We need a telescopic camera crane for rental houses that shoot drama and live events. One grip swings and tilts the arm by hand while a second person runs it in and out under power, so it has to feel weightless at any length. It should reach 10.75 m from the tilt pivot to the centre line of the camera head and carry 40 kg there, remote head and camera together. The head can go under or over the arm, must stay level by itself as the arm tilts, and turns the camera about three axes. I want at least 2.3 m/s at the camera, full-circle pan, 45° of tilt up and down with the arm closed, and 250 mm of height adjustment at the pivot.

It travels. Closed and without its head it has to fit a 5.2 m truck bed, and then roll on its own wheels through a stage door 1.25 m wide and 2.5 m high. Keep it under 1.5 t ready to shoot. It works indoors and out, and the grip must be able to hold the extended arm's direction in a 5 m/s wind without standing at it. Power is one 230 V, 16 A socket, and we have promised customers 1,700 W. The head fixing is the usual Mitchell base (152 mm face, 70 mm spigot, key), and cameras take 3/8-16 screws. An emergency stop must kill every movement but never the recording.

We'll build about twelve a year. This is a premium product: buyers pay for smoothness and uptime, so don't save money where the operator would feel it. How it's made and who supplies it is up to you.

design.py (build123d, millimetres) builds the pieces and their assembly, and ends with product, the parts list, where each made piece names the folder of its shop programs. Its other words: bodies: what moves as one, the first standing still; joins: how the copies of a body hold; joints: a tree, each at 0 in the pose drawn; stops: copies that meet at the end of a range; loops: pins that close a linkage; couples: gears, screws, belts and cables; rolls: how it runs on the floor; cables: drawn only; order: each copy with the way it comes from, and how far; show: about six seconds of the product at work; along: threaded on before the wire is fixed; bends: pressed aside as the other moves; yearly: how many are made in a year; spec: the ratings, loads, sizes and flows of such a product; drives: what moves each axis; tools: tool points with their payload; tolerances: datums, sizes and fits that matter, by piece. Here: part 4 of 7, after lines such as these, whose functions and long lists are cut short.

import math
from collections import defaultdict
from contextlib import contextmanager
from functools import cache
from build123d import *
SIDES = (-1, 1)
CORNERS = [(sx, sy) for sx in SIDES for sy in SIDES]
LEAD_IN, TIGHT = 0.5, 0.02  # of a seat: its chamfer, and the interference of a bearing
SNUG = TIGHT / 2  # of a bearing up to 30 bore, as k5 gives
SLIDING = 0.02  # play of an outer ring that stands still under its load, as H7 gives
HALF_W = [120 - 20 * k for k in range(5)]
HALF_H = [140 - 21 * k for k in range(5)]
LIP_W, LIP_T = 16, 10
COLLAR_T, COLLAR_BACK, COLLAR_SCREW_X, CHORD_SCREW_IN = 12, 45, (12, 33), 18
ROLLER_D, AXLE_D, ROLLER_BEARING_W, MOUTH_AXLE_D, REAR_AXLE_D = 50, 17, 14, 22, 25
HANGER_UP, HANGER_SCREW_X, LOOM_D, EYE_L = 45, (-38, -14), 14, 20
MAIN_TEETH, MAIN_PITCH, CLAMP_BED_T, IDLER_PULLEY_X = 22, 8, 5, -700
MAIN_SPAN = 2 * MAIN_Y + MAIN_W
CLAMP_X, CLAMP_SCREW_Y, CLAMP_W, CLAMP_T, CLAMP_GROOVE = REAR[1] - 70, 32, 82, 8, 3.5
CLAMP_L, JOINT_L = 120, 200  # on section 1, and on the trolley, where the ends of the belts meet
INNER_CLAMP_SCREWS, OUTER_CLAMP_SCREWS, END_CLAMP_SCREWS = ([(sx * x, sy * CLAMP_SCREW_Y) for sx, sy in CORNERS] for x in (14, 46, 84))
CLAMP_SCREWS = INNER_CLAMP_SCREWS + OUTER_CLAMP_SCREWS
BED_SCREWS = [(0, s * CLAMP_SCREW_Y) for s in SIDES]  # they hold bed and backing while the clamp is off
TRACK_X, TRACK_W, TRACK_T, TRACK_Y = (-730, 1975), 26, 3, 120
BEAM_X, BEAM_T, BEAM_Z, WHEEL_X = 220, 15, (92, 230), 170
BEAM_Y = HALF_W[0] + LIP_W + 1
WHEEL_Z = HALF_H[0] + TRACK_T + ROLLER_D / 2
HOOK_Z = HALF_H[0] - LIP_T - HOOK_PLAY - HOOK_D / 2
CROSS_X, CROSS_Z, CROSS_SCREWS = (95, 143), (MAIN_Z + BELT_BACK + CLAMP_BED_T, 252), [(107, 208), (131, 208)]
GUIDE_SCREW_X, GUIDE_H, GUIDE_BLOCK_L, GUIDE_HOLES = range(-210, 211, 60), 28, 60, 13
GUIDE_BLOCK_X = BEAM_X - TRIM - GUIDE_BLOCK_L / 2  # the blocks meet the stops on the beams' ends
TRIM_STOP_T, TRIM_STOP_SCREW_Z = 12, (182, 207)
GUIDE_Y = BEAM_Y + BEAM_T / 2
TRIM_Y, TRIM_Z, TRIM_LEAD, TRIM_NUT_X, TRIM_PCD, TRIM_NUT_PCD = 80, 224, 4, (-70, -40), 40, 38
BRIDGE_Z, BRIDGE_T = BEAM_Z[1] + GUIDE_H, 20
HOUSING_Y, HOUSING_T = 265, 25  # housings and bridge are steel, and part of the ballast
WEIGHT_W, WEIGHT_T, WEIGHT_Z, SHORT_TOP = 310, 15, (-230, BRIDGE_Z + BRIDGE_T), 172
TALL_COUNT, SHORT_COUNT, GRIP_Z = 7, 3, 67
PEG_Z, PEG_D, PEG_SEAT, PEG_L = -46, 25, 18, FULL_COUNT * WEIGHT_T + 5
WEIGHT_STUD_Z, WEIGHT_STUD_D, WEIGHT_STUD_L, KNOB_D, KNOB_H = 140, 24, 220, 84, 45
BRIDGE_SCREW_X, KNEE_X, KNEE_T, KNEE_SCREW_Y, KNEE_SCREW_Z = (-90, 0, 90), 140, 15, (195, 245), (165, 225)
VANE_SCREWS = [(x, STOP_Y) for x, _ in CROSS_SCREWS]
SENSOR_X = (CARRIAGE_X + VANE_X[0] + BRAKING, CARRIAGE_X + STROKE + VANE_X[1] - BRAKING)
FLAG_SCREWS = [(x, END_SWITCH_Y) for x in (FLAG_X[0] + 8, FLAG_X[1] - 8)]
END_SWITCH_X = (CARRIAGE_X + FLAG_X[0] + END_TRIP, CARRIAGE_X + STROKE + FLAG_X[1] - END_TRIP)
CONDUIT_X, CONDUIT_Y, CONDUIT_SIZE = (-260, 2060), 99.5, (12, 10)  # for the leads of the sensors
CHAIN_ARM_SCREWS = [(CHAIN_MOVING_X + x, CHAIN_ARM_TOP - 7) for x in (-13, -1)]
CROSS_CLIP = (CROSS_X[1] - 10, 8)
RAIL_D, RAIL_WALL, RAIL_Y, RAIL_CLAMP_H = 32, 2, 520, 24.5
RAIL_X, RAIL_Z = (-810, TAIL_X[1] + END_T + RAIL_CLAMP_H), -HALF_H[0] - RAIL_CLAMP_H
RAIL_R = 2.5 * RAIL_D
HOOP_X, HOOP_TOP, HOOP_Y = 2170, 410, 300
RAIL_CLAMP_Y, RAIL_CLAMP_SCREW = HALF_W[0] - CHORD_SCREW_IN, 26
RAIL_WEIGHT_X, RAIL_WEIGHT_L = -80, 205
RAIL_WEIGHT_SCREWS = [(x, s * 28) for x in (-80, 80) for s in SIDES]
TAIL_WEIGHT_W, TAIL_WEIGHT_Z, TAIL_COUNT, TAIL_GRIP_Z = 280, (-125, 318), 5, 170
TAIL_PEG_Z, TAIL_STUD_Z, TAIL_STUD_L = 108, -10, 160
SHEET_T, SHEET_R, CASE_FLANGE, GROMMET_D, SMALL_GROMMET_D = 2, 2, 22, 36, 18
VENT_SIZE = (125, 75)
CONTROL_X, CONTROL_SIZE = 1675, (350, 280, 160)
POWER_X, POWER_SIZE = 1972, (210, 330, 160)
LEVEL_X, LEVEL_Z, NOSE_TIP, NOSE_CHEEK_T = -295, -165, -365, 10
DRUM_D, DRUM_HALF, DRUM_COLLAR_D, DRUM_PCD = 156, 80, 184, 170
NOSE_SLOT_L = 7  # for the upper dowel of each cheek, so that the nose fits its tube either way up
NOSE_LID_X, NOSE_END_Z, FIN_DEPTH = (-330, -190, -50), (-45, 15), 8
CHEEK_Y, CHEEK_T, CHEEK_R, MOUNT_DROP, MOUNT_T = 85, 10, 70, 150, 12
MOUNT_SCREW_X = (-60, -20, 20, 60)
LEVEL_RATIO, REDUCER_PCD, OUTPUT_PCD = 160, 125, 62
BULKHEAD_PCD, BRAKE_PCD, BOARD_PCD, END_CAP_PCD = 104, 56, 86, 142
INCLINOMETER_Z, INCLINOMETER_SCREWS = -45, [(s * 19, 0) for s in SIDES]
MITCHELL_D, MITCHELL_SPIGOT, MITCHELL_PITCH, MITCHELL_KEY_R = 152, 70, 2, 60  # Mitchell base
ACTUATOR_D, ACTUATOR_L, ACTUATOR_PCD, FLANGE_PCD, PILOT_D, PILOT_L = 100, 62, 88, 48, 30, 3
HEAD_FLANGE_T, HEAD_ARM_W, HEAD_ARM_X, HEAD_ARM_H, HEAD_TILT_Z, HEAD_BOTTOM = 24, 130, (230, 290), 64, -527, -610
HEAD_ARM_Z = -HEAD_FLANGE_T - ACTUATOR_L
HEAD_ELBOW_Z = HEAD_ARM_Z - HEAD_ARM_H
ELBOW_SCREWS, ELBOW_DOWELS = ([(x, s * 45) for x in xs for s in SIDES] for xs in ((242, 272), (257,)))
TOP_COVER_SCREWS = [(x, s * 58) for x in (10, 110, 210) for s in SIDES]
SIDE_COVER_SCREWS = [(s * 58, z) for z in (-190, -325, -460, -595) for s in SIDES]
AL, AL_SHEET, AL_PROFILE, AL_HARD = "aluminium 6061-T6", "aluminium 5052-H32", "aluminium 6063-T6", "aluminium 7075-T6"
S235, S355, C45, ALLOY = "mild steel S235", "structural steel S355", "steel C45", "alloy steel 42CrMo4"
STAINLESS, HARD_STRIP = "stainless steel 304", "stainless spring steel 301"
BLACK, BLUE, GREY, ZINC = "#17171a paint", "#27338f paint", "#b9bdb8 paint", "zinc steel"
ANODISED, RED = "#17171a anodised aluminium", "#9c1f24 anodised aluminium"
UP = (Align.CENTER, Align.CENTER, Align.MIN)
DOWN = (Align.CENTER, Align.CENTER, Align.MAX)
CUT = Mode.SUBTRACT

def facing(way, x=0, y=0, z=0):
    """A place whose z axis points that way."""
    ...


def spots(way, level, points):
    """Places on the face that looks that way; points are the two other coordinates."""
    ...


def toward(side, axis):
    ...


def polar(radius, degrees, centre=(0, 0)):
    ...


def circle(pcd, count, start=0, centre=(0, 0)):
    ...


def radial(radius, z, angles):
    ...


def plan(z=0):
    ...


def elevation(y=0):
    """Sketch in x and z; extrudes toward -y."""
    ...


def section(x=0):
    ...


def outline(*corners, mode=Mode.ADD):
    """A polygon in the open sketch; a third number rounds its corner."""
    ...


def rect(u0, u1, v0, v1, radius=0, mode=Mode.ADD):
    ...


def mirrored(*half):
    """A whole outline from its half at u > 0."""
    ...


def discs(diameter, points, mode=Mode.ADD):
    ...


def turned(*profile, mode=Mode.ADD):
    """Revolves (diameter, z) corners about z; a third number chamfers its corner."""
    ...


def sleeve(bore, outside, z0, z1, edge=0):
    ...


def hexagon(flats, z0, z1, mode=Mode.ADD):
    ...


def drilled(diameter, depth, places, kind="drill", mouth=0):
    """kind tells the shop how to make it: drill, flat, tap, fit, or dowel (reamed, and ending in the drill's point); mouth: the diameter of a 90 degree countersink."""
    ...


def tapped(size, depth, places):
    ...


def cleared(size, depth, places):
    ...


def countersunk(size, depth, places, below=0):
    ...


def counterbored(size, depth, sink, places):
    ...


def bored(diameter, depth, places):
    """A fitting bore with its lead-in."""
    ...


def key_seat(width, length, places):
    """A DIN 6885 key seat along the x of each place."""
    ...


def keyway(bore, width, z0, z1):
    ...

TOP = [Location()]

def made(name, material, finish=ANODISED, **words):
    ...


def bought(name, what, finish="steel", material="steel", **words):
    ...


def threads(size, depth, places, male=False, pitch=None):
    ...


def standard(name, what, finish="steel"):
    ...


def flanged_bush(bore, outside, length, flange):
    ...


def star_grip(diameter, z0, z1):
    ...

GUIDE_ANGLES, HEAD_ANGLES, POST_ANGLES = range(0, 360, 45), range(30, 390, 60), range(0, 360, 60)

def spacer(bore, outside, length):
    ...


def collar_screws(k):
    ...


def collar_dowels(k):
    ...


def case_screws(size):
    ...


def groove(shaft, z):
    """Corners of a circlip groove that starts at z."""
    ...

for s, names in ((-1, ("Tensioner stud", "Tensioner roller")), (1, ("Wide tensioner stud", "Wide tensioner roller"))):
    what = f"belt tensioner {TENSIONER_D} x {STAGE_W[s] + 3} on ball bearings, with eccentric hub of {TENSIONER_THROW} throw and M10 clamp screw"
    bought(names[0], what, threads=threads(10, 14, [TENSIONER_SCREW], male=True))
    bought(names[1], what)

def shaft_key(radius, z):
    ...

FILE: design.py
@bought("Conduit", "self-adhesive cable duct 12 x 10 with snap lid, cut to length", "black plastic", "plastic")
def make_conduit():
    (x0, x1), (w, h) = CONDUIT_X, CONDUIT_SIZE
    with BuildPart() as p:
        with BuildSketch(section(x0)):
            rect(-w / 2, w / 2, 0, h)
            rect(1 - w / 2, w / 2 - 1, 1, h - 1, mode=CUT)
        extrude(amount=x1 - x0)
        drilled(8, 1, spots("+Z", h, [(x + 40, 0) for x in (SENSOR_X[1], END_SWITCH_X[1])]))
    return p.part


JOINT_SCREWS = CLAMP_SCREWS + END_CLAMP_SCREWS


def clamp_plate(length, thick):
    with BuildSketch() as plate:
        RectangleRounded(length, CLAMP_W, 4)
    extrude(plate.sketch, thick)


def belt_clamp(length):
    """Grooves for the belts' teeth in its face at z = 0: each belt end is held by twelve."""
    clamp_plate(length, CLAMP_T)
    half = length // MAIN_PITCH // 2
    with BuildSketch() as teeth:
        with Locations(*[(MAIN_PITCH * n, 0) for n in range(-half, half + 1)]):
            SlotCenterToCenter(MAIN_SPAN - 3, 5, rotation=90)
    extrude(teeth.sketch, CLAMP_GROOVE, mode=CUT)


@made("Section clamp", AL_HARD, "aluminium")
def make_section_clamp():
    with BuildPart() as p:
        belt_clamp(CLAMP_L)
        countersunk(6, CLAMP_T, spots("+Z", CLAMP_T, CLAMP_SCREWS))
    return p.part


@made("Trolley clamp", AL_HARD, "aluminium")
def make_trolley_clamp():
    with BuildPart() as p:
        belt_clamp(JOINT_L)
        tapped(6, CLAMP_T, spots("+Z", CLAMP_T, JOINT_SCREWS))
    return p.part


@made("Clamp bed", AL, "aluminium")
def make_clamp_bed():
    with BuildPart() as p:
        clamp_plate(CLAMP_L, CLAMP_BED_T)
        cleared(6, CLAMP_BED_T, spots("+Z", CLAMP_BED_T, CLAMP_SCREWS))
        countersunk(5, CLAMP_BED_T, spots("+Z", CLAMP_BED_T, BED_SCREWS))
    return p.part


@made("Trolley clamp bed", STAINLESS, "steel")
def make_trolley_clamp_bed():
    with BuildPart() as p:
        clamp_plate(JOINT_L, CLAMP_BED_T)
        cleared(6, CLAMP_BED_T, spots("+Z", CLAMP_BED_T, JOINT_SCREWS))
    return p.part


@made("Clamp backing", STAINLESS, "steel")
def make_clamp_backing():
    with BuildPart() as p:
        clamp_plate(CLAMP_L, -6)
        tapped(6, 6, spots("+Z", 0, CLAMP_SCREWS))
        tapped(5, 6, spots("+Z", 0, BED_SCREWS))
    return p.part


# ---------------------------------------------------------------- Counterweight
@made("Trolley track", STAINLESS, "steel")
def make_trolley_track():
    with BuildPart() as p:
        Box(TRACK_X[1] - TRACK_X[0], TRACK_W, TRACK_T, align=(Align.MIN, Align.CENTER, Align.MIN))
    return p.part


SIDE_PADS = [(s * (BEAM_X - 18), HALF_H[0] - LIP_T / 2) for s in SIDES]
CROSS_MID = sum(CROSS_X) / 2


@made("Trolley beam", AL, threads=threads(12, BEAM_T, spots("-Y", -BEAM_T / 2, SIDE_PADS)))
def make_trolley_beam():
    (z0, z1), face = BEAM_Z, -BEAM_T / 2
    with BuildPart() as p:
        with BuildSketch(elevation()):
            outline(*mirrored((WHEEL_X - 75, 150, 20), (WHEEL_X - 30, z0, 12), (BEAM_X, z0, 16), (BEAM_X, z1)))
            rect(-80, 80, 170, 205, 12, CUT)
        extrude(amount=BEAM_T / 2, both=True)
        bored(AXLE_D, BEAM_T, spots("-Y", face, [(s * WHEEL_X, WHEEL_Z) for s in SIDES]))
        tapped(12, BEAM_T, spots("-Y", face, SIDE_PADS))
        tapped(8, BEAM_T, spots("-Y", face, [(s * WHEEL_X, HOOK_Z) for s in SIDES]))
        cleared(8, BEAM_T, spots("-Y", face, CROSS_SCREWS))
        tapped(5, BEAM_T, spots("-Y", face, CHAIN_ARM_SCREWS))
        tapped(4, 12, spots("+Z", z1, [(x, 0) for x in GUIDE_SCREW_X]))
        for s in SIDES:
            tapped(6, 16, spots(toward(s, "X"), s * BEAM_X, [(0, z) for z in TRIM_STOP_SCREW_Z]))
    return p.part


@made("Trim stop", S355, ZINC)
def make_trim_stop():
    """Closes the end of a guide rail."""
    with BuildPart() as p:
        with BuildSketch(section(BEAM_X)):
            rect(-15, 15, TRIM_STOP_SCREW_Z[0] - 12, BRIDGE_Z - 4, 4)
        extrude(amount=TRIM_STOP_T)
        cleared(6, TRIM_STOP_T, spots("-X", BEAM_X, [(0, z) for z in TRIM_STOP_SCREW_Z]))
    return p.part


SIDE_PAD_L = 25


@bought("Side pad", "thrust screw M12 x 25 with acetal pad", "blackened steel", threads=threads(12, SIDE_PAD_L - 2, TOP, male=True))
def make_side_pad():
    with BuildPart() as p:
        turned((0, -SIDE_PAD_L), (9, -SIDE_PAD_L), (9, 2 - SIDE_PAD_L), (12, 2 - SIDE_PAD_L), (12, 0), (0, 0))
        hexagon(6, -6, 0, CUT)
    return p.part


WHEEL_STUD_SEAT = BEAM_Y - TRACK_Y - ROLLER_BEARING_W / 2


@made("Wheel stud", ALLOY, "blackened steel")
def make_wheel_stud():
    seat = WHEEL_STUD_SEAT
    with BuildPart() as p:
        turned((0, 0.3 - BEAM_T), (16.97, 0.3 - BEAM_T, LEAD_IN), (16.97, 0), (22, 0), (22, seat, LEAD_IN), (AXLE_D, seat),
               *groove(AXLE_D, seat + ROLLER_BEARING_W), (AXLE_D, seat + 17, 0.3), (0, seat + 17))
        tapped(8, 18, [facing("-Z", 0, 0, 0.3 - BEAM_T)])
    return p.part


TRIM_SCREWS, TRIM_NUT_SCREWS = circle(TRIM_PCD, 4, 45), circle(TRIM_NUT_PCD, 4, 45)
TROLLEY_CLAMP_SCREWS = [(CROSS_MID + x, y) for x, y in INNER_CLAMP_SCREWS]


@made("Cross member", AL)
def make_cross_member():
    (x0, x1), (z0, z1) = CROSS_X, CROSS_Z
    motor = [(TRIM_Y + y, TRIM_Z + z) for y, z in TRIM_SCREWS]
    with BuildPart() as p:
        with BuildSketch(section(x0)):
            outline((-BEAM_Y, z0), (BEAM_Y, z0), (BEAM_Y, 226), (TRIM_Y + 36, 226, 6), (TRIM_Y + 26, z1, 6), (TRIM_Y - 26, z1, 6), (TRIM_Y - 36, 234, 6), (-BEAM_Y + 25, 234, 6), (-BEAM_Y + 20, 226, 6), (-BEAM_Y, 226))
            discs(24, [(TRIM_Y, TRIM_Z)], CUT)
        extrude(amount=x1 - x0)
        cleared(4, x1 - x0 - 26, spots("+X", x1, motor))
        drilled(8, 26, spots("-X", x0, motor), "flat")
        counterbored(6, 234 - z0, 234 - z0 - 20, spots("+Z", 234, TROLLEY_CLAMP_SCREWS))
        tapped(5, 12, spots("-Z", z0, VANE_SCREWS + FLAG_SCREWS) + spots("+Z", 234, [CROSS_CLIP]))
        for s in SIDES:
            tapped(8, 20, spots(toward(s, "Y"), s * BEAM_Y, CROSS_SCREWS))
    return p.part


TRIM_UNIT = "lead screw actuator Tr20 x 4 with planetary gearmotor 24 V 60 W, 7.5 N m at 45 rpm, geared position potentiometer, two limit switches and flange nut"
TRIM_MOTOR_L = 150


@bought("Trim motor", TRIM_UNIT, BLACK, grams=1250, threads=threads(4, 10, spots("+Z", 0, TRIM_SCREWS)))
def make_trim_motor():
    with BuildPart() as p:
        turned((0, -TRIM_MOTOR_L), (44, -TRIM_MOTOR_L, 2), (44, -55), (52, -55), (52, 0), (14.1, 0), (14.1, -40), (0, -40))
        tapped(4, 10, spots("+Z", 0, TRIM_SCREWS))
    return p.part


@bought("Trim screw", TRIM_UNIT)
def make_trim_screw():
    with BuildPart() as p:
        turned((0, -39.9), (14, -39.9), (14, 0.1), (19.9, 0.1), (19.9, 325, 1), (0, 325))  # thread
    return p.part


@bought("Trim nut", TRIM_UNIT, "bronze", "phosphor bronze")
def make_trim_nut():
    with BuildPart() as p:
        turned((20, -30), (27.9, -30, LEAD_IN), (27.9, 0), (48, 0), (48, 10), (20, 10))
        cleared(5, 10, spots("+Z", 10, TRIM_NUT_SCREWS))
    return p.part


NUT_BLOCK_SCREWS = [(TRIM_NUT_X[0] + 10, TRIM_Y + s * 16) for s in SIDES]


@made("Nut block", AL)
def make_nut_block():
    x0, x1 = TRIM_NUT_X
    with BuildPart() as p:
        with BuildSketch(section(x0)):
            outline((TRIM_Y - 26, TRIM_Z - 26, 12), (TRIM_Y + 26, TRIM_Z - 26, 12), (TRIM_Y + 26, BRIDGE_Z), (TRIM_Y - 26, BRIDGE_Z))
        extrude(amount=x1 - x0)
        bored(28, x1 - x0, [facing("+X", x1, TRIM_Y, TRIM_Z)])
        tapped(5, 12, spots("+X", x1, [(TRIM_Y + y, TRIM_Z + z) for y, z in TRIM_NUT_SCREWS]))
        tapped(8, 15, spots("+Z", BRIDGE_Z, NUT_BLOCK_SCREWS))
    return p.part


GUIDE = "profile rail guide size 15, rail 440 with two blocks"
BLOCK_HOLES = [(sx * GUIDE_HOLES, sy * GUIDE_HOLES) for sx, sy in CORNERS]


def guide_section(play):
    outline(*mirrored((7.5 + play, -play), (7.5 + play, 6.5), (5.5 + play, 9), (7.5 + play, 11.5), (7.5 + play, 15 + play)), mode=CUT if play else Mode.ADD)


@bought("Guide rail", GUIDE)
def make_guide_rail():
    with BuildPart() as p:
        with BuildSketch(section()):
            guide_section(0)
        extrude(amount=BEAM_X, both=True)
        counterbored(4, 15, 5, spots("+Z", 15, [(x, 0) for x in GUIDE_SCREW_X]))
    return p.part


@bought("Guide block", GUIDE, grams=180, threads=threads(4, 8, spots("+Z", GUIDE_H, BLOCK_HOLES)))
def make_guide_block():
    with BuildPart() as p:
        with BuildSketch(section()):
            rect(-17, 17, 4, GUIDE_H)
            guide_section(0.03)
        extrude(amount=GUIDE_BLOCK_L / 2, both=True)
        tapped(4, 8, spots("+Z", GUIDE_H, BLOCK_HOLES))
    return p.part


BRIDGE_BLOCK_SCREWS = [(sx * GUIDE_BLOCK_X + x, sy * GUIDE_Y + y) for sx, sy in CORNERS for x, y in BLOCK_HOLES]
KNEE_TOP_SCREWS = [(sx * KNEE_X, sy * y) for sx, sy in CORNERS for y in KNEE_SCREW_Y]


@made("Bridge", S235, GREY)
def make_bridge():
    top = BRIDGE_Z + BRIDGE_T
    with BuildPart() as p:
        with BuildSketch(plan(BRIDGE_Z)):
            Rectangle(WEIGHT_W, 2 * HOUSING_Y)
        extrude(amount=BRIDGE_T)
        cleared(4, BRIDGE_T, spots("+Z", top, BRIDGE_BLOCK_SCREWS))
        cleared(8, BRIDGE_T, spots("+Z", top, KNEE_TOP_SCREWS + NUT_BLOCK_SCREWS))
        for s in SIDES:
            tapped(10, 24, spots(toward(s, "Y"), s * HOUSING_Y, [(x, BRIDGE_Z + BRIDGE_T / 2) for x in BRIDGE_SCREW_X]))
    return p.part


@made("Knee", AL, GREY)
def make_knee():
    with BuildPart() as p:
        with BuildSketch(section()):
            outline((170, BRIDGE_Z), (170, BRIDGE_Z - 24, 8), (HOUSING_Y - 26, 145, 8), (HOUSING_Y, 145), (HOUSING_Y, BRIDGE_Z))
        extrude(amount=KNEE_T / 2, both=True)
        tapped(8, 20, spots("+Z", BRIDGE_Z, [(0, y) for y in KNEE_SCREW_Y]) + spots("+Y", HOUSING_Y, [(0, z) for z in KNEE_SCREW_Z]))
    return p.part


HOUSING_BRIDGE_SCREWS = [(x, BRIDGE_Z + BRIDGE_T / 2) for x in BRIDGE_SCREW_X]
HOUSING_KNEE_SCREWS = [(s * KNEE_X, z) for s in SIDES for z in KNEE_SCREW_Z]


WEIGHT_STUD_HOLE = [facing("+Y", 0, HOUSING_Y + HOUSING_T, WEIGHT_STUD_Z)]


@made("Side housing", S235, GREY, threads=threads(WEIGHT_STUD_D, HOUSING_T, WEIGHT_STUD_HOLE))
def make_side_housing():
    outer = HOUSING_Y + HOUSING_T
    with BuildPart() as p:
        with BuildSketch(elevation(outer)):
            rect(-WEIGHT_W / 2, WEIGHT_W / 2, WEIGHT_Z[0], WEIGHT_Z[1] + 4, 6)
        extrude(amount=HOUSING_T)
        counterbored(10, HOUSING_T, 11, spots("+Y", outer, HOUSING_BRIDGE_SCREWS))
        counterbored(8, HOUSING_T, 9, spots("+Y", outer, HOUSING_KNEE_SCREWS))
        bored(PEG_D, PEG_SEAT, [facing("+Y", 0, outer, PEG_Z)])
        cleared(12, HOUSING_T, [facing("+Y", 0, outer, PEG_Z)])
        tapped(WEIGHT_STUD_D, HOUSING_T, WEIGHT_STUD_HOLE)
    return p.part


def weight_plate(width, z0, z1, grip_z, peg_z, stud_z, stud_d):
    with BuildPart() as p:
        with BuildSketch():
            rect(-width / 2, width / 2, z0, z1, 6)
            with Locations((0, grip_z)):
                SlotOverall(130, 28, mode=CUT)
            discs(PEG_D + 0.6, [(0, peg_z)], CUT)
            discs(stud_d + 1.5, [(0, stud_z)], CUT)
        extrude(amount=WEIGHT_T)
    return p.part


@made("Tall weight", S235, ZINC)
def make_tall_weight():
    return weight_plate(WEIGHT_W, *WEIGHT_Z, GRIP_Z, PEG_Z, WEIGHT_STUD_Z, WEIGHT_STUD_D)


@made("Short weight", S235, ZINC)
def make_short_weight():
    return weight_plate(WEIGHT_W, WEIGHT_Z[0], SHORT_TOP, GRIP_Z, PEG_Z, WEIGHT_STUD_Z, WEIGHT_STUD_D)


@made("Tail weight", S235, ZINC)
def make_tail_weight():
    return weight_plate(TAIL_WEIGHT_W, *TAIL_WEIGHT_Z, TAIL_GRIP_Z, TAIL_PEG_Z, TAIL_STUD_Z, 16)


STACK = (TALL_COUNT + SHORT_COUNT) * WEIGHT_T


def peg(length):
    turned((0, 0), (PEG_D, 0, LEAD_IN), (PEG_D, length, 1.5), (0, length))  # bright bar, h9
    tapped(12, 26, [facing("-Z")])


@made("Weight peg", C45, "blackened steel")
def make_weight_peg():
    with BuildPart() as p:
        peg(PEG_SEAT + PEG_L)
    return p.part


@made("Tail peg", C45, ZINC)
def make_tail_peg():
    with BuildPart() as p:
        peg(140)
    return p.part


@made("Weight knob", AL, RED, threads=threads(WEIGHT_STUD_D, KNOB_H, [Pos(0, 0, KNOB_H)]))
def make_weight_knob():
    """Tapped right through, so that it clamps any number of plates."""
    with BuildPart() as p:
        Cylinder(22, KNOB_H, align=UP)
        star_grip(KNOB_D, KNOB_H - 20, KNOB_H)
        tapped(WEIGHT_STUD_D, KNOB_H, [Pos(0, 0, KNOB_H)])
    return p.part


@bought("Tail knob", "star nut DIN 6336 80, tapped through M16", "#c0282a paint", "aluminium", threads=threads(16, 50, [Pos(0, 0, 50)]))
def make_tail_knob():
    with BuildPart() as p:
        sleeve(0, 35, 0, 25)
        star_grip(80, 25, 50)
        Hole(8)
    return p.part


# ---------------------------------------------------------------- Rails and hoops
def tube_along(*corners):
    with BuildLine() as path:
        FilletPolyline(*corners, radius=RAIL_R)
    with BuildSketch(Plane(corners[0], z_dir=Vector(corners[1]) - Vector(corners[0]))) as ring:
        Circle(RAIL_D / 2)
        Circle(RAIL_D / 2 - RAIL_WALL, mode=CUT)
    sweep(ring.sketch, path.line)


HOOP_COPE, STAY_COPE = 10, 11  # a coped end stops this far short of the other tube's axis
RAIL_PATH = [(RAIL_X[0], 0, 0), (RAIL_X[0], -RAIL_Y, 0), (RAIL_X[1], -RAIL_Y, 0), (RAIL_X[1], 0, 0)]
HOOP_PATH = [(HOOP_X, -RAIL_Y, RAIL_Z + HOOP_COPE), (HOOP_X, -RAIL_Y, HOOP_TOP), (HOOP_X, RAIL_Y, HOOP_TOP), (HOOP_X, RAIL_Y, RAIL_Z + HOOP_COPE)]
STAY_PATH = [(HOOP_X + STAY_COPE, 0, HOOP_TOP), (RAIL_X[1], 0, HOOP_TOP), (RAIL_X[1], 0, RAIL_Z + STAY_COPE)]
HOOP_COPES = [facing("+X", HOOP_X + RAIL_D, s * RAIL_Y, RAIL_Z) for s in SIDES]
STAY_COPES = [facing("+Y", HOOP_X, RAIL_D, HOOP_TOP), facing("+Y", RAIL_X[1], RAIL_D, RAIL_Z)]


@made("Side rail", S355, "#2b2c30 paint")
def make_side_rail():
    with BuildPart() as p:
        tube_along(*RAIL_PATH)
    return p.part


@made("Tail hoop", S355, "#2b2c30 paint")
def make_tail_hoop():
    with BuildPart() as p:
        tube_along(*HOOP_PATH)
        drilled(RAIL_D, 2 * RAIL_D, HOOP_COPES)
    return p.part


@made("Hoop stay", S355, "#2b2c30 paint")
def make_hoop_stay():
    with BuildPart() as p:
        tube_along(*STAY_PATH)
        drilled(RAIL_D, 2 * RAIL_D, STAY_COPES)
    return p.part


@made("Rail clamp", AL)
def make_rail_clamp():
    with BuildPart() as p:
        with BuildSketch(elevation()):
            outline((-36, 0.5), (36, 0.5), (36, RAIL_CLAMP_H, 3), (-36, RAIL_CLAMP_H, 3))
            Circle(RAIL_D / 2, mode=CUT)
        extrude(amount=15, both=True)
        cleared(6, RAIL_CLAMP_H, spots("+Z", RAIL_CLAMP_H, [(s * RAIL_CLAMP_SCREW, 0) for s in SIDES]))
        tapped(8, 10, [Pos(0, 0, RAIL_CLAMP_H)])
    return p.part


def rail_weight_section():
    with BuildSketch(section(-RAIL_WEIGHT_L / 2)) as face:
        outline(*mirrored((34, 0.5, 1), (34, 22, 1), (22, 22, 1), (22, 52, 20)))
        Circle(RAIL_D / 2, mode=CUT)
    return face.sketch


def rail_weight():
    extrude(rail_weight_section(), RAIL_WEIGHT_L, dir=(1, 0, 0))


@made("Slide weight top", AL, "#2b2c30 paint")
def make_slide_weight_top():
    with BuildPart() as p:
        rail_weight()
        tapped(5, 22, spots("+Z", 22, RAIL_WEIGHT_SCREWS))
    return p.part


@made("Slide weight bottom", AL, "#2b2c30 paint")
def make_slide_weight_bottom():
    with BuildPart() as p:
        rail_weight()
        cleared(5, 22, spots("+Z", 22, RAIL_WEIGHT_SCREWS))
        tapped(8, 37, [Pos(0, 0, 52)])
    return p.part


@bought("Slide knob", "star knob screw M8 x 45", "black plastic", threads=threads(8, 45, TOP, male=True))
def make_slide_knob():
    with BuildPart() as p:
        turned((0, -45), (8, -45), (8, 0), (18, 0), (18, 14), (0, 14))
        star_grip(50, 14, 28)
    return p.part


# ---------------------------------------------------------------- Boxes
def side_screws(size):
    return [(s * (size[0] / 2 - 30), -CASE_FLANGE + 8) for s in SIDES]


def case_lid(size):
    """Top at z = 0, with both ends and two short flanges folded down. The ends fill the tray; sealant closes the four corner reliefs."""
    length, width, height = size
    t, r = SHEET_T, SHEET_R
    x, y = length / 2, width / 2 - t
    with BuildPart() as p:
        with BuildSketch(elevation()):
            outline(*mirrored((x, t + 0.5 - height), (x, 0, r + t)))
            outline(*mirrored((x - t, -height), (x - t, -t, r)), mode=CUT)
        extrude(amount=y - r - t - 1, both=True)
        for s in SIDES:
            with BuildSketch(section(s * x)):
                outline(*mirrored((y - 0.3, t + 0.5 - height, r), (y - 0.3, -r - t - 1)))
            extrude(amount=-s * t)
        with BuildSketch(section()):
            outline(*mirrored((y, -CASE_FLANGE), (y, 0, r + t)))
            outline(*mirrored((y - t, -height), (y - t, -t, r)), mode=CUT)
        extrude(amount=x - r - t - 1, both=True)
        cleared(6, t, spots("+Z", 0, case_screws(size)))
        for s in SIDES:
            drilled(5.4, t, spots(toward(s, "Y"), s * y, side_screws(size)))
            drilled(GROMMET_D, t, [facing(toward(s, "X"), s * x, 0, GROMMET_Z)])
    return p.part


def case_tray(size, floor_holes):
    length, width, height = size
    t, r, y = SHEET_T, SHEET_R, width / 2
    with BuildSketch(section()) as channel:
        outline(*mirrored((y, -height, r + t), (y, -1)))
        outline(*mirrored((y - t, t - height, r), (y - t, 0)), mode=CUT)
    extrude(channel.sketch, length / 2, both=True)
    cleared(4, t, spots("-Z", -height, floor_holes))
    for s in SIDES:
        cleared(4, t, spots(toward(s, "Y"), s * y, side_screws(size)))
    with BuildSketch(elevation(y)) as vents:
        with Locations((0, -height / 2)):
            Rectangle(*VENT_SIZE)
    extrude(vents.sketch, t, mode=CUT)


GROMMET_Z = -45
# Bought units on the trays: place, size and screw spacing along their length
UNITS = {
    "Servo amplifier": ((-80, 60), (170, 130, 55), 140),
    "Contactor": ((110, 60), (85, 45, 80), 60),
    "Second contactor": ((110, 110), (85, 45, 80), 60),
    "Safety relay": ((-110, -32), (100, 22.5, 90), 80),
    "Braking resistor": ((-90, -75), (130, 30, 20), 110),
    "Power supply": ((0, 85), (180, 115, 40), 150),
    "Mains filter": ((-30, -30), (85, 55, 40), 65),
}
EARTH_AT = {"Control": (40, 25), "Power": (60, -90)}
CONTROL_UNITS, POWER_UNITS = list(UNITS)[:5], list(UNITS)[5:]
SAME_PART = {"Second contactor": "Contactor", "Head breaker": "Drive breaker", "Level breaker": "Drive breaker"}
CONTROLLER_AT, CONTROLLER_SIZE, STANDOFF_H = (85, -60), (140, 90), 10
CONTROLLER_PLUGS = {
    **{name: (x, 36) for name, x in (("pan", -46), ("tilt", -26), ("extension", -6), ("amplifier", 13), ("display", 30), ("hand control", 47))},
    "console": (62, 8),
    **{name: (x, -36) for name, x in (("supply", -50), ("stop", -36), ("trim", -17), ("coil", 2), ("loom", 16), ("front limit", 31), ("rear limit", 46))},
}
FLOOR_SOCKETS = {"Mains inlet": (-60, -110), "Breaker": (-10, -110), "Monitor outlet": (60, -35), "Camera breaker": (-70, -76), "Head breaker": (-25, -76), "Level breaker": (20, -76)}
CONTROL_SOCKETS = {"Video outlet": (95, 20), "Console socket": (140, 20)}
CONTROLLER_HOLES = [(sx * 64, sy * 39) for sx, sy in CORNERS]
DISPLAY_AT, DISPLAY_SIZE, STOP_AT = (-22, -85), (120, 70), (70, -120)
RESET_AT = (70, -70)


def unit_screws(name):
    (x, y), _, spacing = UNITS[name]
    return [(x + s * spacing / 2, y) for s in SIDES]


@made("Control lid", AL_SHEET, BLUE)
def make_control_lid():
    return case_lid(CONTROL_SIZE)


@made("Power lid", AL_SHEET, BLUE)
def make_power_lid():
    return case_lid(POWER_SIZE)


@made("Control tray", AL_SHEET, BLUE)
def make_control_tray():
    with BuildPart() as p:
        case_tray(CONTROL_SIZE, [q for name in CONTROL_UNITS for q in unit_screws(name)] + [EARTH_AT["Control"]])
        drilled(24, SHEET_T, spots("-Z", -CONTROL_SIZE[2], CONTROL_SOCKETS.values()))
        drilled(4.2, SHEET_T, spots("-Z", -CONTROL_SIZE[2], [(CONTROLLER_AT[0] + x, CONTROLLER_AT[1] + y) for x, y in CONTROLLER_HOLES]))
    return p.part


@made("Power tray", AL_SHEET, BLUE)
def make_power_tray():
    near = -POWER_SIZE[1] / 2
    with BuildPart() as p:
        case_tray(POWER_SIZE, [q for name in POWER_UNITS for q in unit_screws(name)] + [EARTH_AT["Power"]])
        with BuildSketch(elevation(near)):
            with Locations(DISPLAY_AT):
                Rectangle(*DISPLAY_SIZE)
            discs(22.4, [STOP_AT, RESET_AT])
        extrude(amount=-SHEET_T, mode=CUT)
        drilled(24, SHEET_T, spots("-Z", -POWER_SIZE[2], FLOOR_SOCKETS.values()))
    return p.part


def unit(name, what, grams, finish="aluminium"):
    screws = [(s * UNITS[name][2] / 2, 0) for s in SIDES]
    bought(name, what, finish, "aluminium", grams=grams, threads=threads(4, 8, spots("-Z", 0, screws)))


unit("Servo amplifier", "servo amplifier 110/230 V 1 kW, 6 A, 18 A peak, with two-channel safe torque off, slow-down and limit inputs and brake output", 1400)
unit("Contactor", "four-pole contactor 32 A with mirror contact, coil 24 V 3 W", 380, "grey plastic")
unit("Safety relay", "two-channel safety relay 24 V 3 W, PL e, with monitored reset, feedback loop, two instant and two delayed contacts 6 A", 220, "#e0c020 plastic")
unit("Braking resistor", "braking resistor 50 ohm 100 W", 200)
unit("Power supply", "fan-cooled power supply 90-264 V to 24 V 42 A and 12 V 3 A, 1050 W, with overload cut-out", 1400)
unit("Mains filter", "mains filter 250 V 16 A", 260, "steel")


@cache
def make_unit(name):
    _, size, spacing = UNITS[name]
    with BuildPart() as p:
        Box(*size, align=UP)
        tapped(4, 8, spots("-Z", 0, [(s * spacing / 2, 0) for s in SIDES]))
    return p.part


def panel_part(hole, flange, proud, deep):
    """Panel face at z = 0; a nut behind the sheet holds it."""
    turned((0, -deep), (hole - 0.2, -deep), (hole - 0.2, -SHEET_T - 4), (hole + 5, -SHEET_T - 4), (hole + 5, -SHEET_T), (hole - 0.2, -SHEET_T), (hole - 0.2, 0), (flange, 0), (flange, proud, 1), (0, proud))


bought("Mains inlet", "locking appliance inlet 250 V 16 A for a 24 hole", "#2a4fb0 plastic", "plastic", grams=30)
bought("Breaker", "two-pole circuit breaker and mains switch 250 V 16 A for a 24 hole", "black plastic", "plastic", grams=40)
bought("Monitor outlet", "four-pole socket 12 V 3 A for a 24 hole", "black plastic", "plastic", grams=25)
bought("Camera breaker", "push-button circuit breaker 32 V 5 A for a 24 hole", "black plastic", "plastic", grams=30)
bought("Drive breaker", "push-button thermal circuit breaker 32 V 16 A for a 24 hole", "black plastic", "plastic", grams=30)
bought("Console socket", "four-pole socket 24 V 1 A and RS-485 for a 24 hole", "black plastic", "plastic", grams=25)
bought("Video outlet", "BNC socket 75 ohm for a 24 hole", "black plastic", "plastic", grams=25)


@cache
def make_panel_socket():
    with BuildPart() as p:
        panel_part(24, 31, 5, 30)
    return p.part


@bought("Stop button", "emergency stop button 22 mm, two normally closed contacts 24 V 6 A", "#d0201c plastic", "plastic", grams=60)
def make_stop_button():
    with BuildPart() as p:
        panel_part(22.4, 29, 12, 42)
        turned((0, 12), (38, 12), (38, 22, 4), (0, 22))
    return p.part


@bought("Reset button", "flush push button 22 mm, one normally open contact 24 V 6 A", "#2a4fb0 plastic", "plastic", grams=35)
def make_reset_button():
    with BuildPart() as p:
        panel_part(22.4, 29, 5, 42)
    return p.part


@bought("Display", "touch panel 4.3 inch, 24 V 5 W, RS-485", "#b8bcc0 plastic", "plastic", grams=280)
def make_display():
    w, h = DISPLAY_SIZE
    with BuildPart() as p:
        Box(w + 12, h + 12, 4, align=UP)
        Box(w - 0.4, h - 0.4, 28, align=DOWN)
        with Locations((0, 0, -SHEET_T)):
            Box(w + 3, 20, 6, align=DOWN)
    return p.part

@bought("Vent grille", "snap-in filter grille for a 125 x 75 opening, with louvres and mat, IP54", "black plastic", "plastic", grams=70)
def make_vent_grille():
    """Its louvres shed water toward -y."""
    w, h = VENT_SIZE
    with BuildPart() as p:
        Box(w + 14, h + 14, 6, align=UP)
        Box(w - 0.4, h - 0.4, 8, align=DOWN)
        with Locations((0, 0, -SHEET_T)):
            Box(w + 1.2, 20, 4, align=DOWN)
        with BuildSketch(section()):
            for y in range(-32, 25, 8):
                outline((y, 6), (y + 5, 6), (y + 10, 0), (y + 10, -8), (y + 5, -8), (y + 5, 0))
        extrude(amount=w / 2 - 5, both=True, mode=CUT)
    return p.part


def grommet(hole, wall):
    bore, lip = hole - 6, hole + hole // 6
    with BuildPart() as p:
        turned((bore, -wall - 3), (hole, -wall - 3), (hole + 3, -wall), (hole, -wall), (hole, 0), (lip, 0), (lip, 2), (bore, 2))
    return p.part


@bought("Grommet", "rubber grommet for a 36 hole in 2 mm sheet, bore 30", "black rubber", "rubber")
def make_grommet():
    return grommet(GROMMET_D, SHEET_T)


@bought("Small grommet", "rubber grommet for an 18 hole in 3 mm sheet, bore 12", "black rubber", "rubber")
def make_small_grommet():
    return grommet(SMALL_GROMMET_D, HEAD_COVER_T)


standard("Clinch nut", "CLINCH M4")
standard("Standoff", f"STANDOFF M3x{STANDOFF_H}")
standard("Earth nut", "ISO4032 M4")


@cache
def make_clinch_nut():
    with BuildPart() as p:
        turned((4, -0.9), (5.4, -0.9), (5.4, 0), (7.9, 0), (7.9, 2), (4, 2))
    return p.part


@cache
def make_standoff():
    with BuildPart() as p:
        sleeve(3, 4.2, 0, STANDOFF_H)
    return p.part


@cache
def make_earth_nut():
    with BuildPart() as p:
        hexagon(7, 0, 3.2)
        Hole(2)
    return p.part


@made("Controller board", "FR4", "green")
def make_controller_board():
    with BuildPart() as p:
        with BuildSketch():
            RectangleRounded(*CONTROLLER_SIZE, 3)
            discs(3.2, CONTROLLER_HOLES, CUT)
        extrude(amount=1.6)
    return p.part


@bought("Hand control", "pendant with rocker potentiometer and emergency stop, two normally closed contacts 24 V 6 A", "black plastic", "plastic", grams=350,
        threads=threads(5, 10, spots("+X", 0, [(s * 14, 0) for s in SIDES])))
def make_hand_control():
    with BuildPart() as p:
        with BuildSketch(elevation()):
            outline((0, 14, 3), (-40, 14, 6), (-40, -22), (-30, -28), (-30, -100, 6), (30, -100, 6), (30, -75), (62, -75, 16), (62, -30, 16), (0, -24))
        extrude(amount=26, both=True)
        tapped(5, 10, spots("+X", 0, [(s * 14, 0) for s in SIDES]))
    return p.part


@bought("Mains plug", "three-pin mains plug 250 V 16 A with 30 mA residual-current breaker", "black plastic", "plastic", grams=160)
def make_mains_plug():
    with BuildPart() as p:
        turned((0, 0), (14, 0), (18, 25), (38, 32), (38, 105, 2), (0, 105))
        with Locations(*[(s * 9.5, 0, 105) for s in SIDES]):
            Cylinder(2.4, 19, align=UP)
    return p.part


def clip(bore, reach):
    """Stands on z = 0, its loop along x."""
    with BuildPart() as p:
        with BuildSketch(section()):
            rect(-8, reach, 0, 2)
            discs(bore + 4, [(reach, bore / 2 + 2)])
            discs(bore, [(reach, bore / 2 + 2)], CUT)
        extrude(amount=7, both=True)
        cleared(5, 2, [Pos(0, 0, 2)])
    return p.part


@bought("Cable clip", "rubber-lined cable clip 28 with M5 foot", "black plastic", grams=15)
def make_cable_clip():
    return clip(28, 24)


@bought("Loom clip", "rubber-lined cable clip 14 with M5 foot", "black plastic", grams=8)
def make_loom_clip():
    return clip(LOOM_D, 24)


@bought("Lead clip", "rubber-lined cable clip 6 with M5 foot", "black plastic", grams=4)
def make_lead_clip():
    return clip(6, 24)


# ---------------------------------------------------------------- Levelling nose
DRUM_SCREWS, REDUCER_SCREWS, OUTPUT_SCREWS = circle(DRUM_PCD, 8, 22.5), circle(REDUCER_PCD, 8), circle(OUTPUT_PCD, 8)
BULKHEAD_SCREWS, BRAKE_SCREWS, BOARD_SCREWS, END_CAP_SCREWS = circle(BULKHEAD_PCD, 4, 45), circle(BRAKE_PCD, 3), circle(BOARD_PCD, 3, 90), circle(END_CAP_PCD, 6)
NOSE_HALF, NOSE_TOP = HALF_W[4], HALF_H[4]
NOSE_LID_SCREWS, NOSE_END_SCREWS = [(x, NOSE_TOP - 6) for x in NOSE_LID_X], [(NOSE_TIP + 5, z) for z in NOSE_END_Z]
REDUCER_Z, MOTOR_SEAT_Z, BULKHEAD_Z, LEVEL_BOARD_Z = 38, 4, (-32, -22), -57
NOSE_DOWEL, NOSE_SLOT = collar_dowels(4)
ROTOR_SEAT, CABLE_BUSH_D = 32 - SNUG, 18


@made("Nose cheek", AL_HARD)
def make_nose_cheek():
    r, face = DRUM_COLLAR_D / 2, -NOSE_CHEEK_T / 2
    with BuildPart() as p:
        with BuildSketch(elevation()):
            outline((COLLAR_BACK, NOSE_TOP, 4), (NOSE_TIP, NOSE_TOP, 4), (NOSE_TIP, LEVEL_Z + 80, 30), (LEVEL_X - r, LEVEL_Z + 30, 30), (LEVEL_X - r, LEVEL_Z - r, r - 0.5),
                    (LEVEL_X + r, LEVEL_Z - r, r - 0.5), (LEVEL_X + r, -NOSE_TOP, 20), (COLLAR_BACK, -NOSE_TOP, 4))
            discs(DRUM_D + 0.4, [(LEVEL_X, LEVEL_Z)], CUT)
            with Locations(NOSE_SLOT):
                SlotOverall(NOSE_SLOT_L, 6, rotation=90, mode=CUT)
        extrude(amount=NOSE_CHEEK_T / 2, both=True)
        cleared(6, NOSE_CHEEK_T, spots("-Y", face, collar_screws(4)))
        bored(6, NOSE_CHEEK_T, spots("-Y", face, [NOSE_DOWEL]))
        cleared(5, NOSE_CHEEK_T, spots("-Y", face, [(LEVEL_X + x, LEVEL_Z + z) for x, z in DRUM_SCREWS] + NOSE_LID_SCREWS + NOSE_END_SCREWS))
        tapped(5, NOSE_CHEEK_T, spots("-Y", face, [(x, 21) for x in HANGER_SCREW_X]))
        tapped(20, NOSE_CHEEK_T, [facing("-Y", NOSE_ENTRY_X, face, 0)])
    return p.part


NOSE_ENTRY_X, GLAND_THREAD = -170, threads(20, 9, TOP, male=True)


@bought("Loom gland", "cable gland M20 x 1.5 for cable of 10 to 14", "black plastic", "brass", threads=GLAND_THREAD)
def make_loom_gland():
    with BuildPart() as p:
        turned((0, -9), (20, -9), (20, 22, 2), (0, 22))
        hexagon(24, 0, 4)
        hexagon(24, 8, 18)
        Hole(LOOM_D / 2)
    return p.part


@bought("Blanking plug", "blanking plug M20 x 1.5", "black plastic", "brass", threads=GLAND_THREAD)
def make_blanking_plug():
    with BuildPart() as p:
        turned((0, -9), (20, -9), (20, 0), (24, 0), (24, 3, 1), (0, 3))
        hexagon(8, -3, 3, CUT)
    return p.part


@made("Nose lid", AL)
def make_nose_lid():
    with BuildPart() as p:
        with BuildSketch(plan(NOSE_TOP)):
            rect(NOSE_TIP + 10.5, -2, -NOSE_HALF, NOSE_HALF)
        extrude(amount=-12)
        with BuildSketch(plan(NOSE_TOP)):
            with Locations(*[(-180, y) for y in range(-18, 19, 9)]):
                SlotOverall(300, 6.5)  # fins
        extrude(amount=-FIN_DEPTH, mode=CUT)
        for s in SIDES:
            tapped(5, 12, spots(toward(s, "Y"), s * NOSE_HALF, NOSE_LID_SCREWS))
    return p.part


NOSE_SOCKETS = [(-18, -15), (18, -15)]


@made("Nose end", AL)
def make_nose_end():
    with BuildPart() as p:
        with BuildSketch(section(NOSE_TIP)):
            rect(-NOSE_HALF, NOSE_HALF, -70, NOSE_TOP)
        extrude(amount=10)
        tapped(20, 10, spots("-X", NOSE_TIP, NOSE_SOCKETS))
        for s in SIDES:
            tapped(5, 12, spots(toward(s, "Y"), s * NOSE_HALF, NOSE_END_SCREWS))
    return p.part


@bought("Nose socket", "keyed panel socket M20 x 1.5 with plug: 24 V 30 A, bus pair and 75 ohm coaxial contact", "#8a8f3a paint", "brass", grams=70, threads=threads(20, 14, TOP, male=True))
def make_nose_socket():
    with BuildPart() as p:
        turned((0, -14), (20, -14), (20, 0), (25, 0), (25, 18), (18, 22), (18, 36), (0, 36))
    return p.part


@made("Drum", AL)
def make_drum():
    """z runs toward the output."""
    h, d, w = DRUM_HALF, DRUM_D, NOSE_HALF
    with BuildPart() as p:
        turned((130, -h, LEAD_IN), (d, -h, 1), (d, -w), (DRUM_COLLAR_D, -w, LEAD_IN), (DRUM_COLLAR_D, 10 - w), (140, 10 - w), (140, w - 12), (DRUM_COLLAR_D, w - 12),
               (DRUM_COLLAR_D, w, LEAD_IN), (d, w), (d, h, 1), (142, h, LEAD_IN), (142, REDUCER_Z), (113, REDUCER_Z, LEAD_IN), (113, 24), (26, 24), (26, 21), (ROTOR_SEAT, 21),
               (ROTOR_SEAT, 12, LEAD_IN), (72, 12), (72, MOTOR_SEAT_Z), (85, MOTOR_SEAT_Z), (85, BULKHEAD_Z[1], LEAD_IN), (130, BULKHEAD_Z[1]))
        tapped(5, 10, spots("-Z", -w, DRUM_SCREWS) + spots("+Z", REDUCER_Z, REDUCER_SCREWS) + spots("-Z", BULKHEAD_Z[1], BULKHEAD_SCREWS))
        tapped(5, 12, spots("+Z", w, DRUM_SCREWS))
        tapped(4, 10, spots("-Z", -h, END_CAP_SCREWS))
    return p.part


REDUCER = "strain wave reducer size 32, 160:1, 281 N m average load, with crossed roller bearing and seal"


@bought("Reducer casing", REDUCER, grams=1900)
def make_reducer_casing():
    z = REDUCER_Z
    with BuildPart() as p:
        turned((84, z - 12), (112.95, z - 12, LEAD_IN), (112.95, z), (138, z), (138, z + 12), (113, z + 12), (113, z + 40), (80.1, z + 40), (80.1, z + 12), (84, z + 12))
        cleared(5, 12, spots("+Z", z + 12, REDUCER_SCREWS))
    return p.part


@bought("Reducer output", REDUCER, grams=950, threads=threads(8, 14, spots("+Z", CHEEK_Y, OUTPUT_SCREWS)))
def make_reducer_output():
    z = REDUCER_Z
    with BuildPart() as p:
        turned((76, z - 11), (83.8, z - 11), (83.8, z + 11.9), (80, z + 11.9), (80, CHEEK_Y), (24.95, CHEEK_Y), (24.95, CHEEK_Y + 5), (0, CHEEK_Y + 5), (0, z + 14), (76, z + 14))
        tapped(8, 14, spots("+Z", CHEEK_Y, OUTPUT_SCREWS))
    return p.part


# Wave generator and brake hub each sit between a spacer on the bearing's inner ring and a circlip
ROTOR_SPACER_Z, ROTOR_SPACER_L, ROTOR_CLIP_Z = (21, -28), 5, (44, -48)


@bought("Rotor spacer", "spacer ring 15 x 20 x 5")
def make_rotor_spacer():
    return spacer(15, 20, ROTOR_SPACER_L)


@bought("Wave generator", REDUCER, grams=350)
def make_wave_generator():
    z0, z1 = ROTOR_SPACER_Z[0] + ROTOR_SPACER_L, ROTOR_CLIP_Z[0]
    with BuildPart() as p:
        turned((14, z0), (24, z0), (24, 28), (75.8, 28), (75.8, z1), (14, z1))
        keyway(14, 5, z0, z1)
    return p.part


LEVEL_MOTOR = "frameless torque motor 85 x 20, 24 V 6 A, 1.8 N m, 2.4 N m at 8 A, 700 rpm"


@bought("Level stator", LEVEL_MOTOR, "copper", grams=480)
def make_level_stator():
    with BuildPart() as p:
        sleeve(53, 84.94, MOTOR_SEAT_Z - 20, MOTOR_SEAT_Z)
    return p.part


@bought("Level rotor", LEVEL_MOTOR, grams=190)
def make_level_rotor():
    with BuildPart() as p:
        sleeve(22.04, 52, MOTOR_SEAT_Z - 20, MOTOR_SEAT_Z)
    return p.part


ROTOR_KEYS = [shaft_key(7, 35), shaft_key(7, -40.5)]


@made("Rotor shaft", ALLOY, "steel")
def make_rotor_shaft():
    with BuildPart() as p:
        turned((0, -51), (14, -51, LEAD_IN), *groove(14, ROTOR_CLIP_Z[1] - 1.1), (14, -32), (15 + SNUG, -32, 0.3), (15 + SNUG, -19), (20, -19), (20, -17), (22, -17, LEAD_IN), (22, MOTOR_SEAT_Z), (28, MOTOR_SEAT_Z), (28, 8),
               (20, 8), (20, 12), (15 + SNUG, 12), (15 + SNUG, 25, 0.3), (14, 25), *groove(14, ROTOR_CLIP_Z[0]), (14, 47, LEAD_IN), (0, 47))
        key_seat(5, 14, ROTOR_KEYS)
        drilled(6.1, 1, [facing("-Z", 0, 0, -51)])
    return p.part


standard("Encoder magnet", "MAGNET 6x3")


@cache
def make_encoder_magnet():
    with BuildPart() as p:
        Cylinder(3, 3, align=UP)
    return p.part


@made("Bulkhead", AL)
def make_bulkhead():
    z0, z1 = BULKHEAD_Z
    with BuildPart() as p:
        turned((26, z0), (120, z0, LEAD_IN), (120, z1), (84.95, z1), (84.95, z1 + 3, LEAD_IN), (ROTOR_SEAT, z1 + 3, LEAD_IN), (ROTOR_SEAT, z1 - 6), (26, z1 - 6))
        cleared(5, 10, spots("-Z", z0, BULKHEAD_SCREWS))
        tapped(4, 13, spots("-Z", z0, BRAKE_SCREWS))
        tapped(3, 7, spots("-Z", z0, BOARD_SCREWS))
        drilled(7, 13, spots("-Z", z0, [polar(37, 180)]))  # motor leads
    return p.part


LEVEL_BRAKE = "spring-applied holding brake 2 N m, 24 V 0.3 A"


@bought("Brake magnet", LEVEL_BRAKE, "blackened steel", grams=260)
def make_brake_magnet():
    with BuildPart() as p:
        sleeve(30.2, 65, BULKHEAD_Z[0] - 17, BULKHEAD_Z[0])
        counterbored(4, 17, 5, spots("-Z", BULKHEAD_Z[0] - 17, BRAKE_SCREWS))
    return p.part


@bought("Brake hub", LEVEL_BRAKE, grams=40)
def make_brake_hub():
    z0, z1 = ROTOR_CLIP_Z[1], ROTOR_SPACER_Z[1] - ROTOR_SPACER_L
    with BuildPart() as p:
        sleeve(14, 30, z0, z1)
        keyway(14, 5, z0, z1)
    return p.part


PILLAR_L = BULKHEAD_Z[0] - LEVEL_BOARD_Z


@bought("Board pillar", "hexagon spacer M3 x 25, male and female", "brass", "brass", threads=threads(3, 6, TOP, male=True) + threads(3, 8, [Pos(0, 0, PILLAR_L)]))
def make_board_pillar():
    with BuildPart() as p:
        hexagon(5.5, 0, PILLAR_L)
        Cylinder(1.5, 6, align=DOWN)
        tapped(3, 8, [Pos(0, 0, PILLAR_L)])
    return p.part


LEVEL_BOARD_D, LEVEL_PLUGS = 100, {"supply": (36, 0), "motor": (-36, 0), "brake": (0, 40), "inclinometer": (24, 30)}
LEVEL_BOARD_HOLES = [(x, -y) for x, y in BOARD_SCREWS]


@made("Level board", "FR4", "green")
def make_level_board():
    with BuildPart() as p:
        with BuildSketch():
            Circle(LEVEL_BOARD_D / 2)
            discs(3.2, LEVEL_BOARD_HOLES, CUT)
        extrude(amount=1.6)
    return p.part


@made("Drum cap", AL)
def make_drum_cap():
    h, y = DRUM_HALF, CHEEK_Y
    with BuildPart() as p:
        turned((CABLE_BUSH_D, -y - 9, LEAD_IN), (25 + SNUG, -y - 9, LEAD_IN), (25 + SNUG, -y), (28.5, -y), (28.5, -h - 4), (DRUM_D, -h - 4, 1), (DRUM_D, -h), (129.9, -h), (129.9, 3 - h, LEAD_IN), (122, 3 - h), (122, -h),
               (CABLE_BUSH_D, -h, LEAD_IN))
        countersunk(4, 4, spots("-Z", -h - 4, END_CAP_SCREWS))
    return p.part


@bought("Cable bush", "flanged nylon cable bush 14 x 18 x 16", "black plastic", "plastic")
def make_cable_bush():
    return flanged_bush(14, CABLE_BUSH_D, 14, 22)


MOUNT_SCREWS = [(x, MOUNT_T / 2 - MOUNT_DROP) for x in MOUNT_SCREW_X]


def cradle_cheek():
    with BuildSketch(elevation()) as face:
        discs(2 * CHEEK_R, [(0, 0)])
        outline(*mirrored((MITCHELL_D / 2, -MOUNT_DROP, 2), (MITCHELL_D / 2, 15 - MOUNT_DROP, 10), (CHEEK_R - 16, -30)))
        for s in SIDES:
            outline((s * 5, 21 - MOUNT_DROP, 5), (s * 62, 21 - MOUNT_DROP, 5), (s * 50, -68, 5), (s * 5, -80, 5), mode=CUT)
    extrude(face.sketch, CHEEK_T / 2, both=True)
    cleared(6, CHEEK_T, spots("-Y", -CHEEK_T / 2, MOUNT_SCREWS))


@made("Output cheek", AL_HARD)
def make_output_cheek():
    with BuildPart() as p:
        cradle_cheek()
        bored(25, CHEEK_T, [facing("-Y", 0, -CHEEK_T / 2)])
        cleared(8, CHEEK_T, spots("-Y", -CHEEK_T / 2, OUTPUT_SCREWS))
    return p.part


@made("Bearing cheek", AL_HARD)
def make_bearing_cheek():
    with BuildPart() as p:
        cradle_cheek()
        bored(37 + SLIDING, 7, [facing("+Y", 0, CHEEK_T / 2)])
        drilled(33, CHEEK_T, [facing("+Y", 0, CHEEK_T / 2)])
        tapped(4, CHEEK_T, spots("-Y", -CHEEK_T / 2, [(x, INCLINOMETER_Z + z) for x, z in INCLINOMETER_SCREWS]))
    return p.part


@bought("Inclinometer", "absolute inclination sensor 360 degrees, 0.05 degree, 24 V 0.03 A, RS-485", "black plastic", "plastic", grams=50)
def make_inclinometer():
    """On the cradle: the levelling loop closes on it, so that it finds level after any stop."""
    with BuildPart() as p:
        Box(28, 28, 14, align=UP)
        Box(48, 20, 4, align=UP)
        cleared(4, 4, spots("+Z", 4, INCLINOMETER_SCREWS))
    return p.part


@made("Mount plate", AL_HARD)
def make_mount_plate():
    with BuildPart() as p:
        with BuildSketch():
            Rectangle(MITCHELL_D, 2 * CHEEK_Y)
            Circle(MITCHELL_SPIGOT / 2 + 0.5, mode=CUT)
        extrude(amount=MOUNT_T)
        drilled(10.2, MOUNT_T, [Pos(MITCHELL_KEY_R, 0, MOUNT_T)])
        for s in SIDES:
            tapped(6, 16, spots(toward(s, "Y"), s * CHEEK_Y, [(x, MOUNT_T / 2) for x in MOUNT_SCREW_X]))
    return p.part


# ---------------------------------------------------------------- Remote head
CASE_SCREWS, FLANGE_SCREWS = circle(ACTUATOR_PCD, 6, 30), circle(FLANGE_PCD, 6)
CASTLE_H, CUP_WAY_Z = 16, -52
SPIGOT_TOP = MOUNT_T + CASTLE_H


@made("Head mount", AL, threads=threads(MITCHELL_SPIGOT, CASTLE_H, [Pos(0, 0, SPIGOT_TOP)], male=True, pitch=MITCHELL_PITCH))
def make_head_mount():
    d, low, pocket = MITCHELL_SPIGOT, HEAD_ARM_Z + 3, ACTUATOR_D + 0.1
    with BuildPart() as p:
        turned((pocket, low, LEAD_IN), (120, low, 1), (120, -14), (MITCHELL_D, -14, 2), (MITCHELL_D, 0, LEAD_IN), (d, 0), (d, MOUNT_T - 5),
               (d - 3, MOUNT_T - 5), (d - 3, MOUNT_T - 1), (d, MOUNT_T - 1), (d, SPIGOT_TOP, 1.5), (50, SPIGOT_TOP, LEAD_IN), (50, -HEAD_FLANGE_T), (pocket, -HEAD_FLANGE_T))
        counterbored(5, HEAD_FLANGE_T, HEAD_FLANGE_T - 8, spots("+Z", 0, CASE_SCREWS))
        bored(10, 10, [Pos(MITCHELL_KEY_R, 0, 0)])
        drilled(20, 12, radial(60, CUP_WAY_Z, [200]))
    return p.part


standard("Mount key", "ISO2338 10x20")


@cache
def make_mount_key():
    with BuildPart() as p:
        sleeve(0, 10, 0, 20, 0.6)
    return p.part


@made("Castle nut", AL_HARD, threads=threads(MITCHELL_SPIGOT, CASTLE_H, [Pos(0, 0, CASTLE_H)], pitch=MITCHELL_PITCH))
def make_castle_nut():
    with BuildPart() as p:
        sleeve(MITCHELL_SPIGOT, 104, 0, CASTLE_H, LEAD_IN)
        drilled(8, 10, radial(52, CASTLE_H / 2, HEAD_ANGLES))
    return p.part


ACTUATOR = "hollow-shaft actuator 24 V 4 A, 30 N m, 45 N m at 6 A, 20 rpm, with strain wave gear 100:1, brake, encoder, driver and slip ring for 25 A, bus and video"
SLIP_RING_IN = 10  # the slip ring fills the hollow shaft, and has a socket this far in from each end


@bought("Actuator case", ACTUATOR, BLACK, "aluminium", grams=1250, threads=threads(5, 12, spots("-Z", 0, CASE_SCREWS)))
def make_actuator_case():
    with BuildPart() as p:
        turned((0, SLIP_RING_IN), (22, SLIP_RING_IN), (22, -PILOT_L), (PILOT_D - 0.03, -PILOT_L, LEAD_IN), (PILOT_D - 0.03, 0), (ACTUATOR_D, 0, 1), (ACTUATOR_D, ACTUATOR_L - 3, 2),
               (60.1, ACTUATOR_L - 3), (60.1, 30), (0, 30))
        tapped(5, 12, spots("-Z", 0, CASE_SCREWS))
    return p.part


@bought("Actuator output", ACTUATOR, grams=350, threads=threads(5, 12, spots("+Z", ACTUATOR_L, FLANGE_SCREWS)))
def make_actuator_output():
    with BuildPart() as p:
        turned((0, 30.1), (60, 30.1), (60, ACTUATOR_L), (PILOT_D - 0.03, ACTUATOR_L), (PILOT_D - 0.03, ACTUATOR_L + PILOT_L, LEAD_IN), (22, ACTUATOR_L + PILOT_L),
               (22, ACTUATOR_L - SLIP_RING_IN), (0, ACTUATOR_L - SLIP_RING_IN))
        tapped(5, 12, spots("+Z", ACTUATOR_L, FLANGE_SCREWS))
    return p.part


HEAD_HALF, HEAD_WALL, HEAD_COVER_T, SLACK_X = HEAD_ARM_W / 2, 14, 3, (60, 150)


def top_arm_outline(x1):
    outline((-HEAD_HALF, -HEAD_HALF, HEAD_HALF - 1), (x1, -HEAD_HALF, 4), (x1, HEAD_HALF, 4), (-HEAD_HALF, HEAD_HALF, HEAD_HALF - 1))


@made("Head top arm", AL)
def make_head_top_arm():
    room = HEAD_HALF - HEAD_WALL
    with BuildPart() as p:
        with BuildSketch(plan(HEAD_ARM_Z)):
            top_arm_outline(HEAD_ARM_X[1])
        extrude(amount=-HEAD_ARM_H)
        with BuildSketch(plan(HEAD_ELBOW_Z)):
            outline((-room - 6, -room, room - 1), (222, -room, 14), (222, -16, 3), (278, -16, 14), (278, 16, 14), (222, 16, 3), (222, room, 14), (-room - 6, room, room - 1))
        extrude(amount=HEAD_ARM_H - 8, mode=CUT)
        bored(PILOT_D, 8, [Pos(0, 0, HEAD_ARM_Z)])
        drilled(6, 10, spots("-Z", HEAD_ELBOW_Z, ELBOW_DOWELS), "dowel", 6 + 2 * LEAD_IN)
        cleared(5, 8, spots("+Z", HEAD_ARM_Z, FLANGE_SCREWS))
        counterbored(8, HEAD_ARM_H, 30, spots("+Z", HEAD_ARM_Z, ELBOW_SCREWS))
        tapped(4, 10, spots("-Z", HEAD_ELBOW_Z, TOP_COVER_SCREWS))
    return p.part


@made("Top arm cover", AL_SHEET)
def make_top_arm_cover():
    with BuildPart() as p:
        with BuildSketch():
            top_arm_outline(HEAD_ARM_X[0] - 0.5)
            discs(SMALL_GROMMET_D, [(x, 0) for x in SLACK_X], CUT)
        extrude(amount=-HEAD_COVER_T)
        cleared(4, HEAD_COVER_T, spots("+Z", 0, TOP_COVER_SCREWS))
    return p.part


def side_arm_outline():
    outline((-HEAD_HALF, HEAD_ELBOW_Z), (-HEAD_HALF, HEAD_BOTTOM, 8), (HEAD_HALF, HEAD_BOTTOM, 8), (HEAD_HALF, HEAD_ELBOW_Z))


@made("Head side arm", AL)
def make_head_side_arm():
    x0, x1, room = HEAD_ARM_X[0], HEAD_ARM_X[1] - HEAD_COVER_T, HEAD_HALF - HEAD_WALL
    with BuildPart() as p:
        with BuildSketch(section(x0)):
            side_arm_outline()
        extrude(amount=x1 - x0)
        with BuildSketch(section(x1)):
            rect(-room, room, HEAD_BOTTOM + 8, HEAD_ELBOW_Z - 26, 14)
        extrude(amount=x0 + 8 - x1, mode=CUT)
        bored(PILOT_D, 8, [facing("-X", x0, 0, HEAD_TILT_Z)])
        drilled(6, 9, spots("+Z", HEAD_ELBOW_Z, ELBOW_DOWELS), "dowel", 6 + 2 * LEAD_IN)
        cleared(5, 8, spots("-X", x0, [(y, HEAD_TILT_Z + z) for y, z in CASE_SCREWS]))
        drilled(22, 26, [Pos(260, 0, HEAD_ELBOW_Z)])
        tapped(8, 20, spots("+Z", HEAD_ELBOW_Z, ELBOW_SCREWS))
        tapped(4, 10, spots("+X", x1, SIDE_COVER_SCREWS))
    return p.part
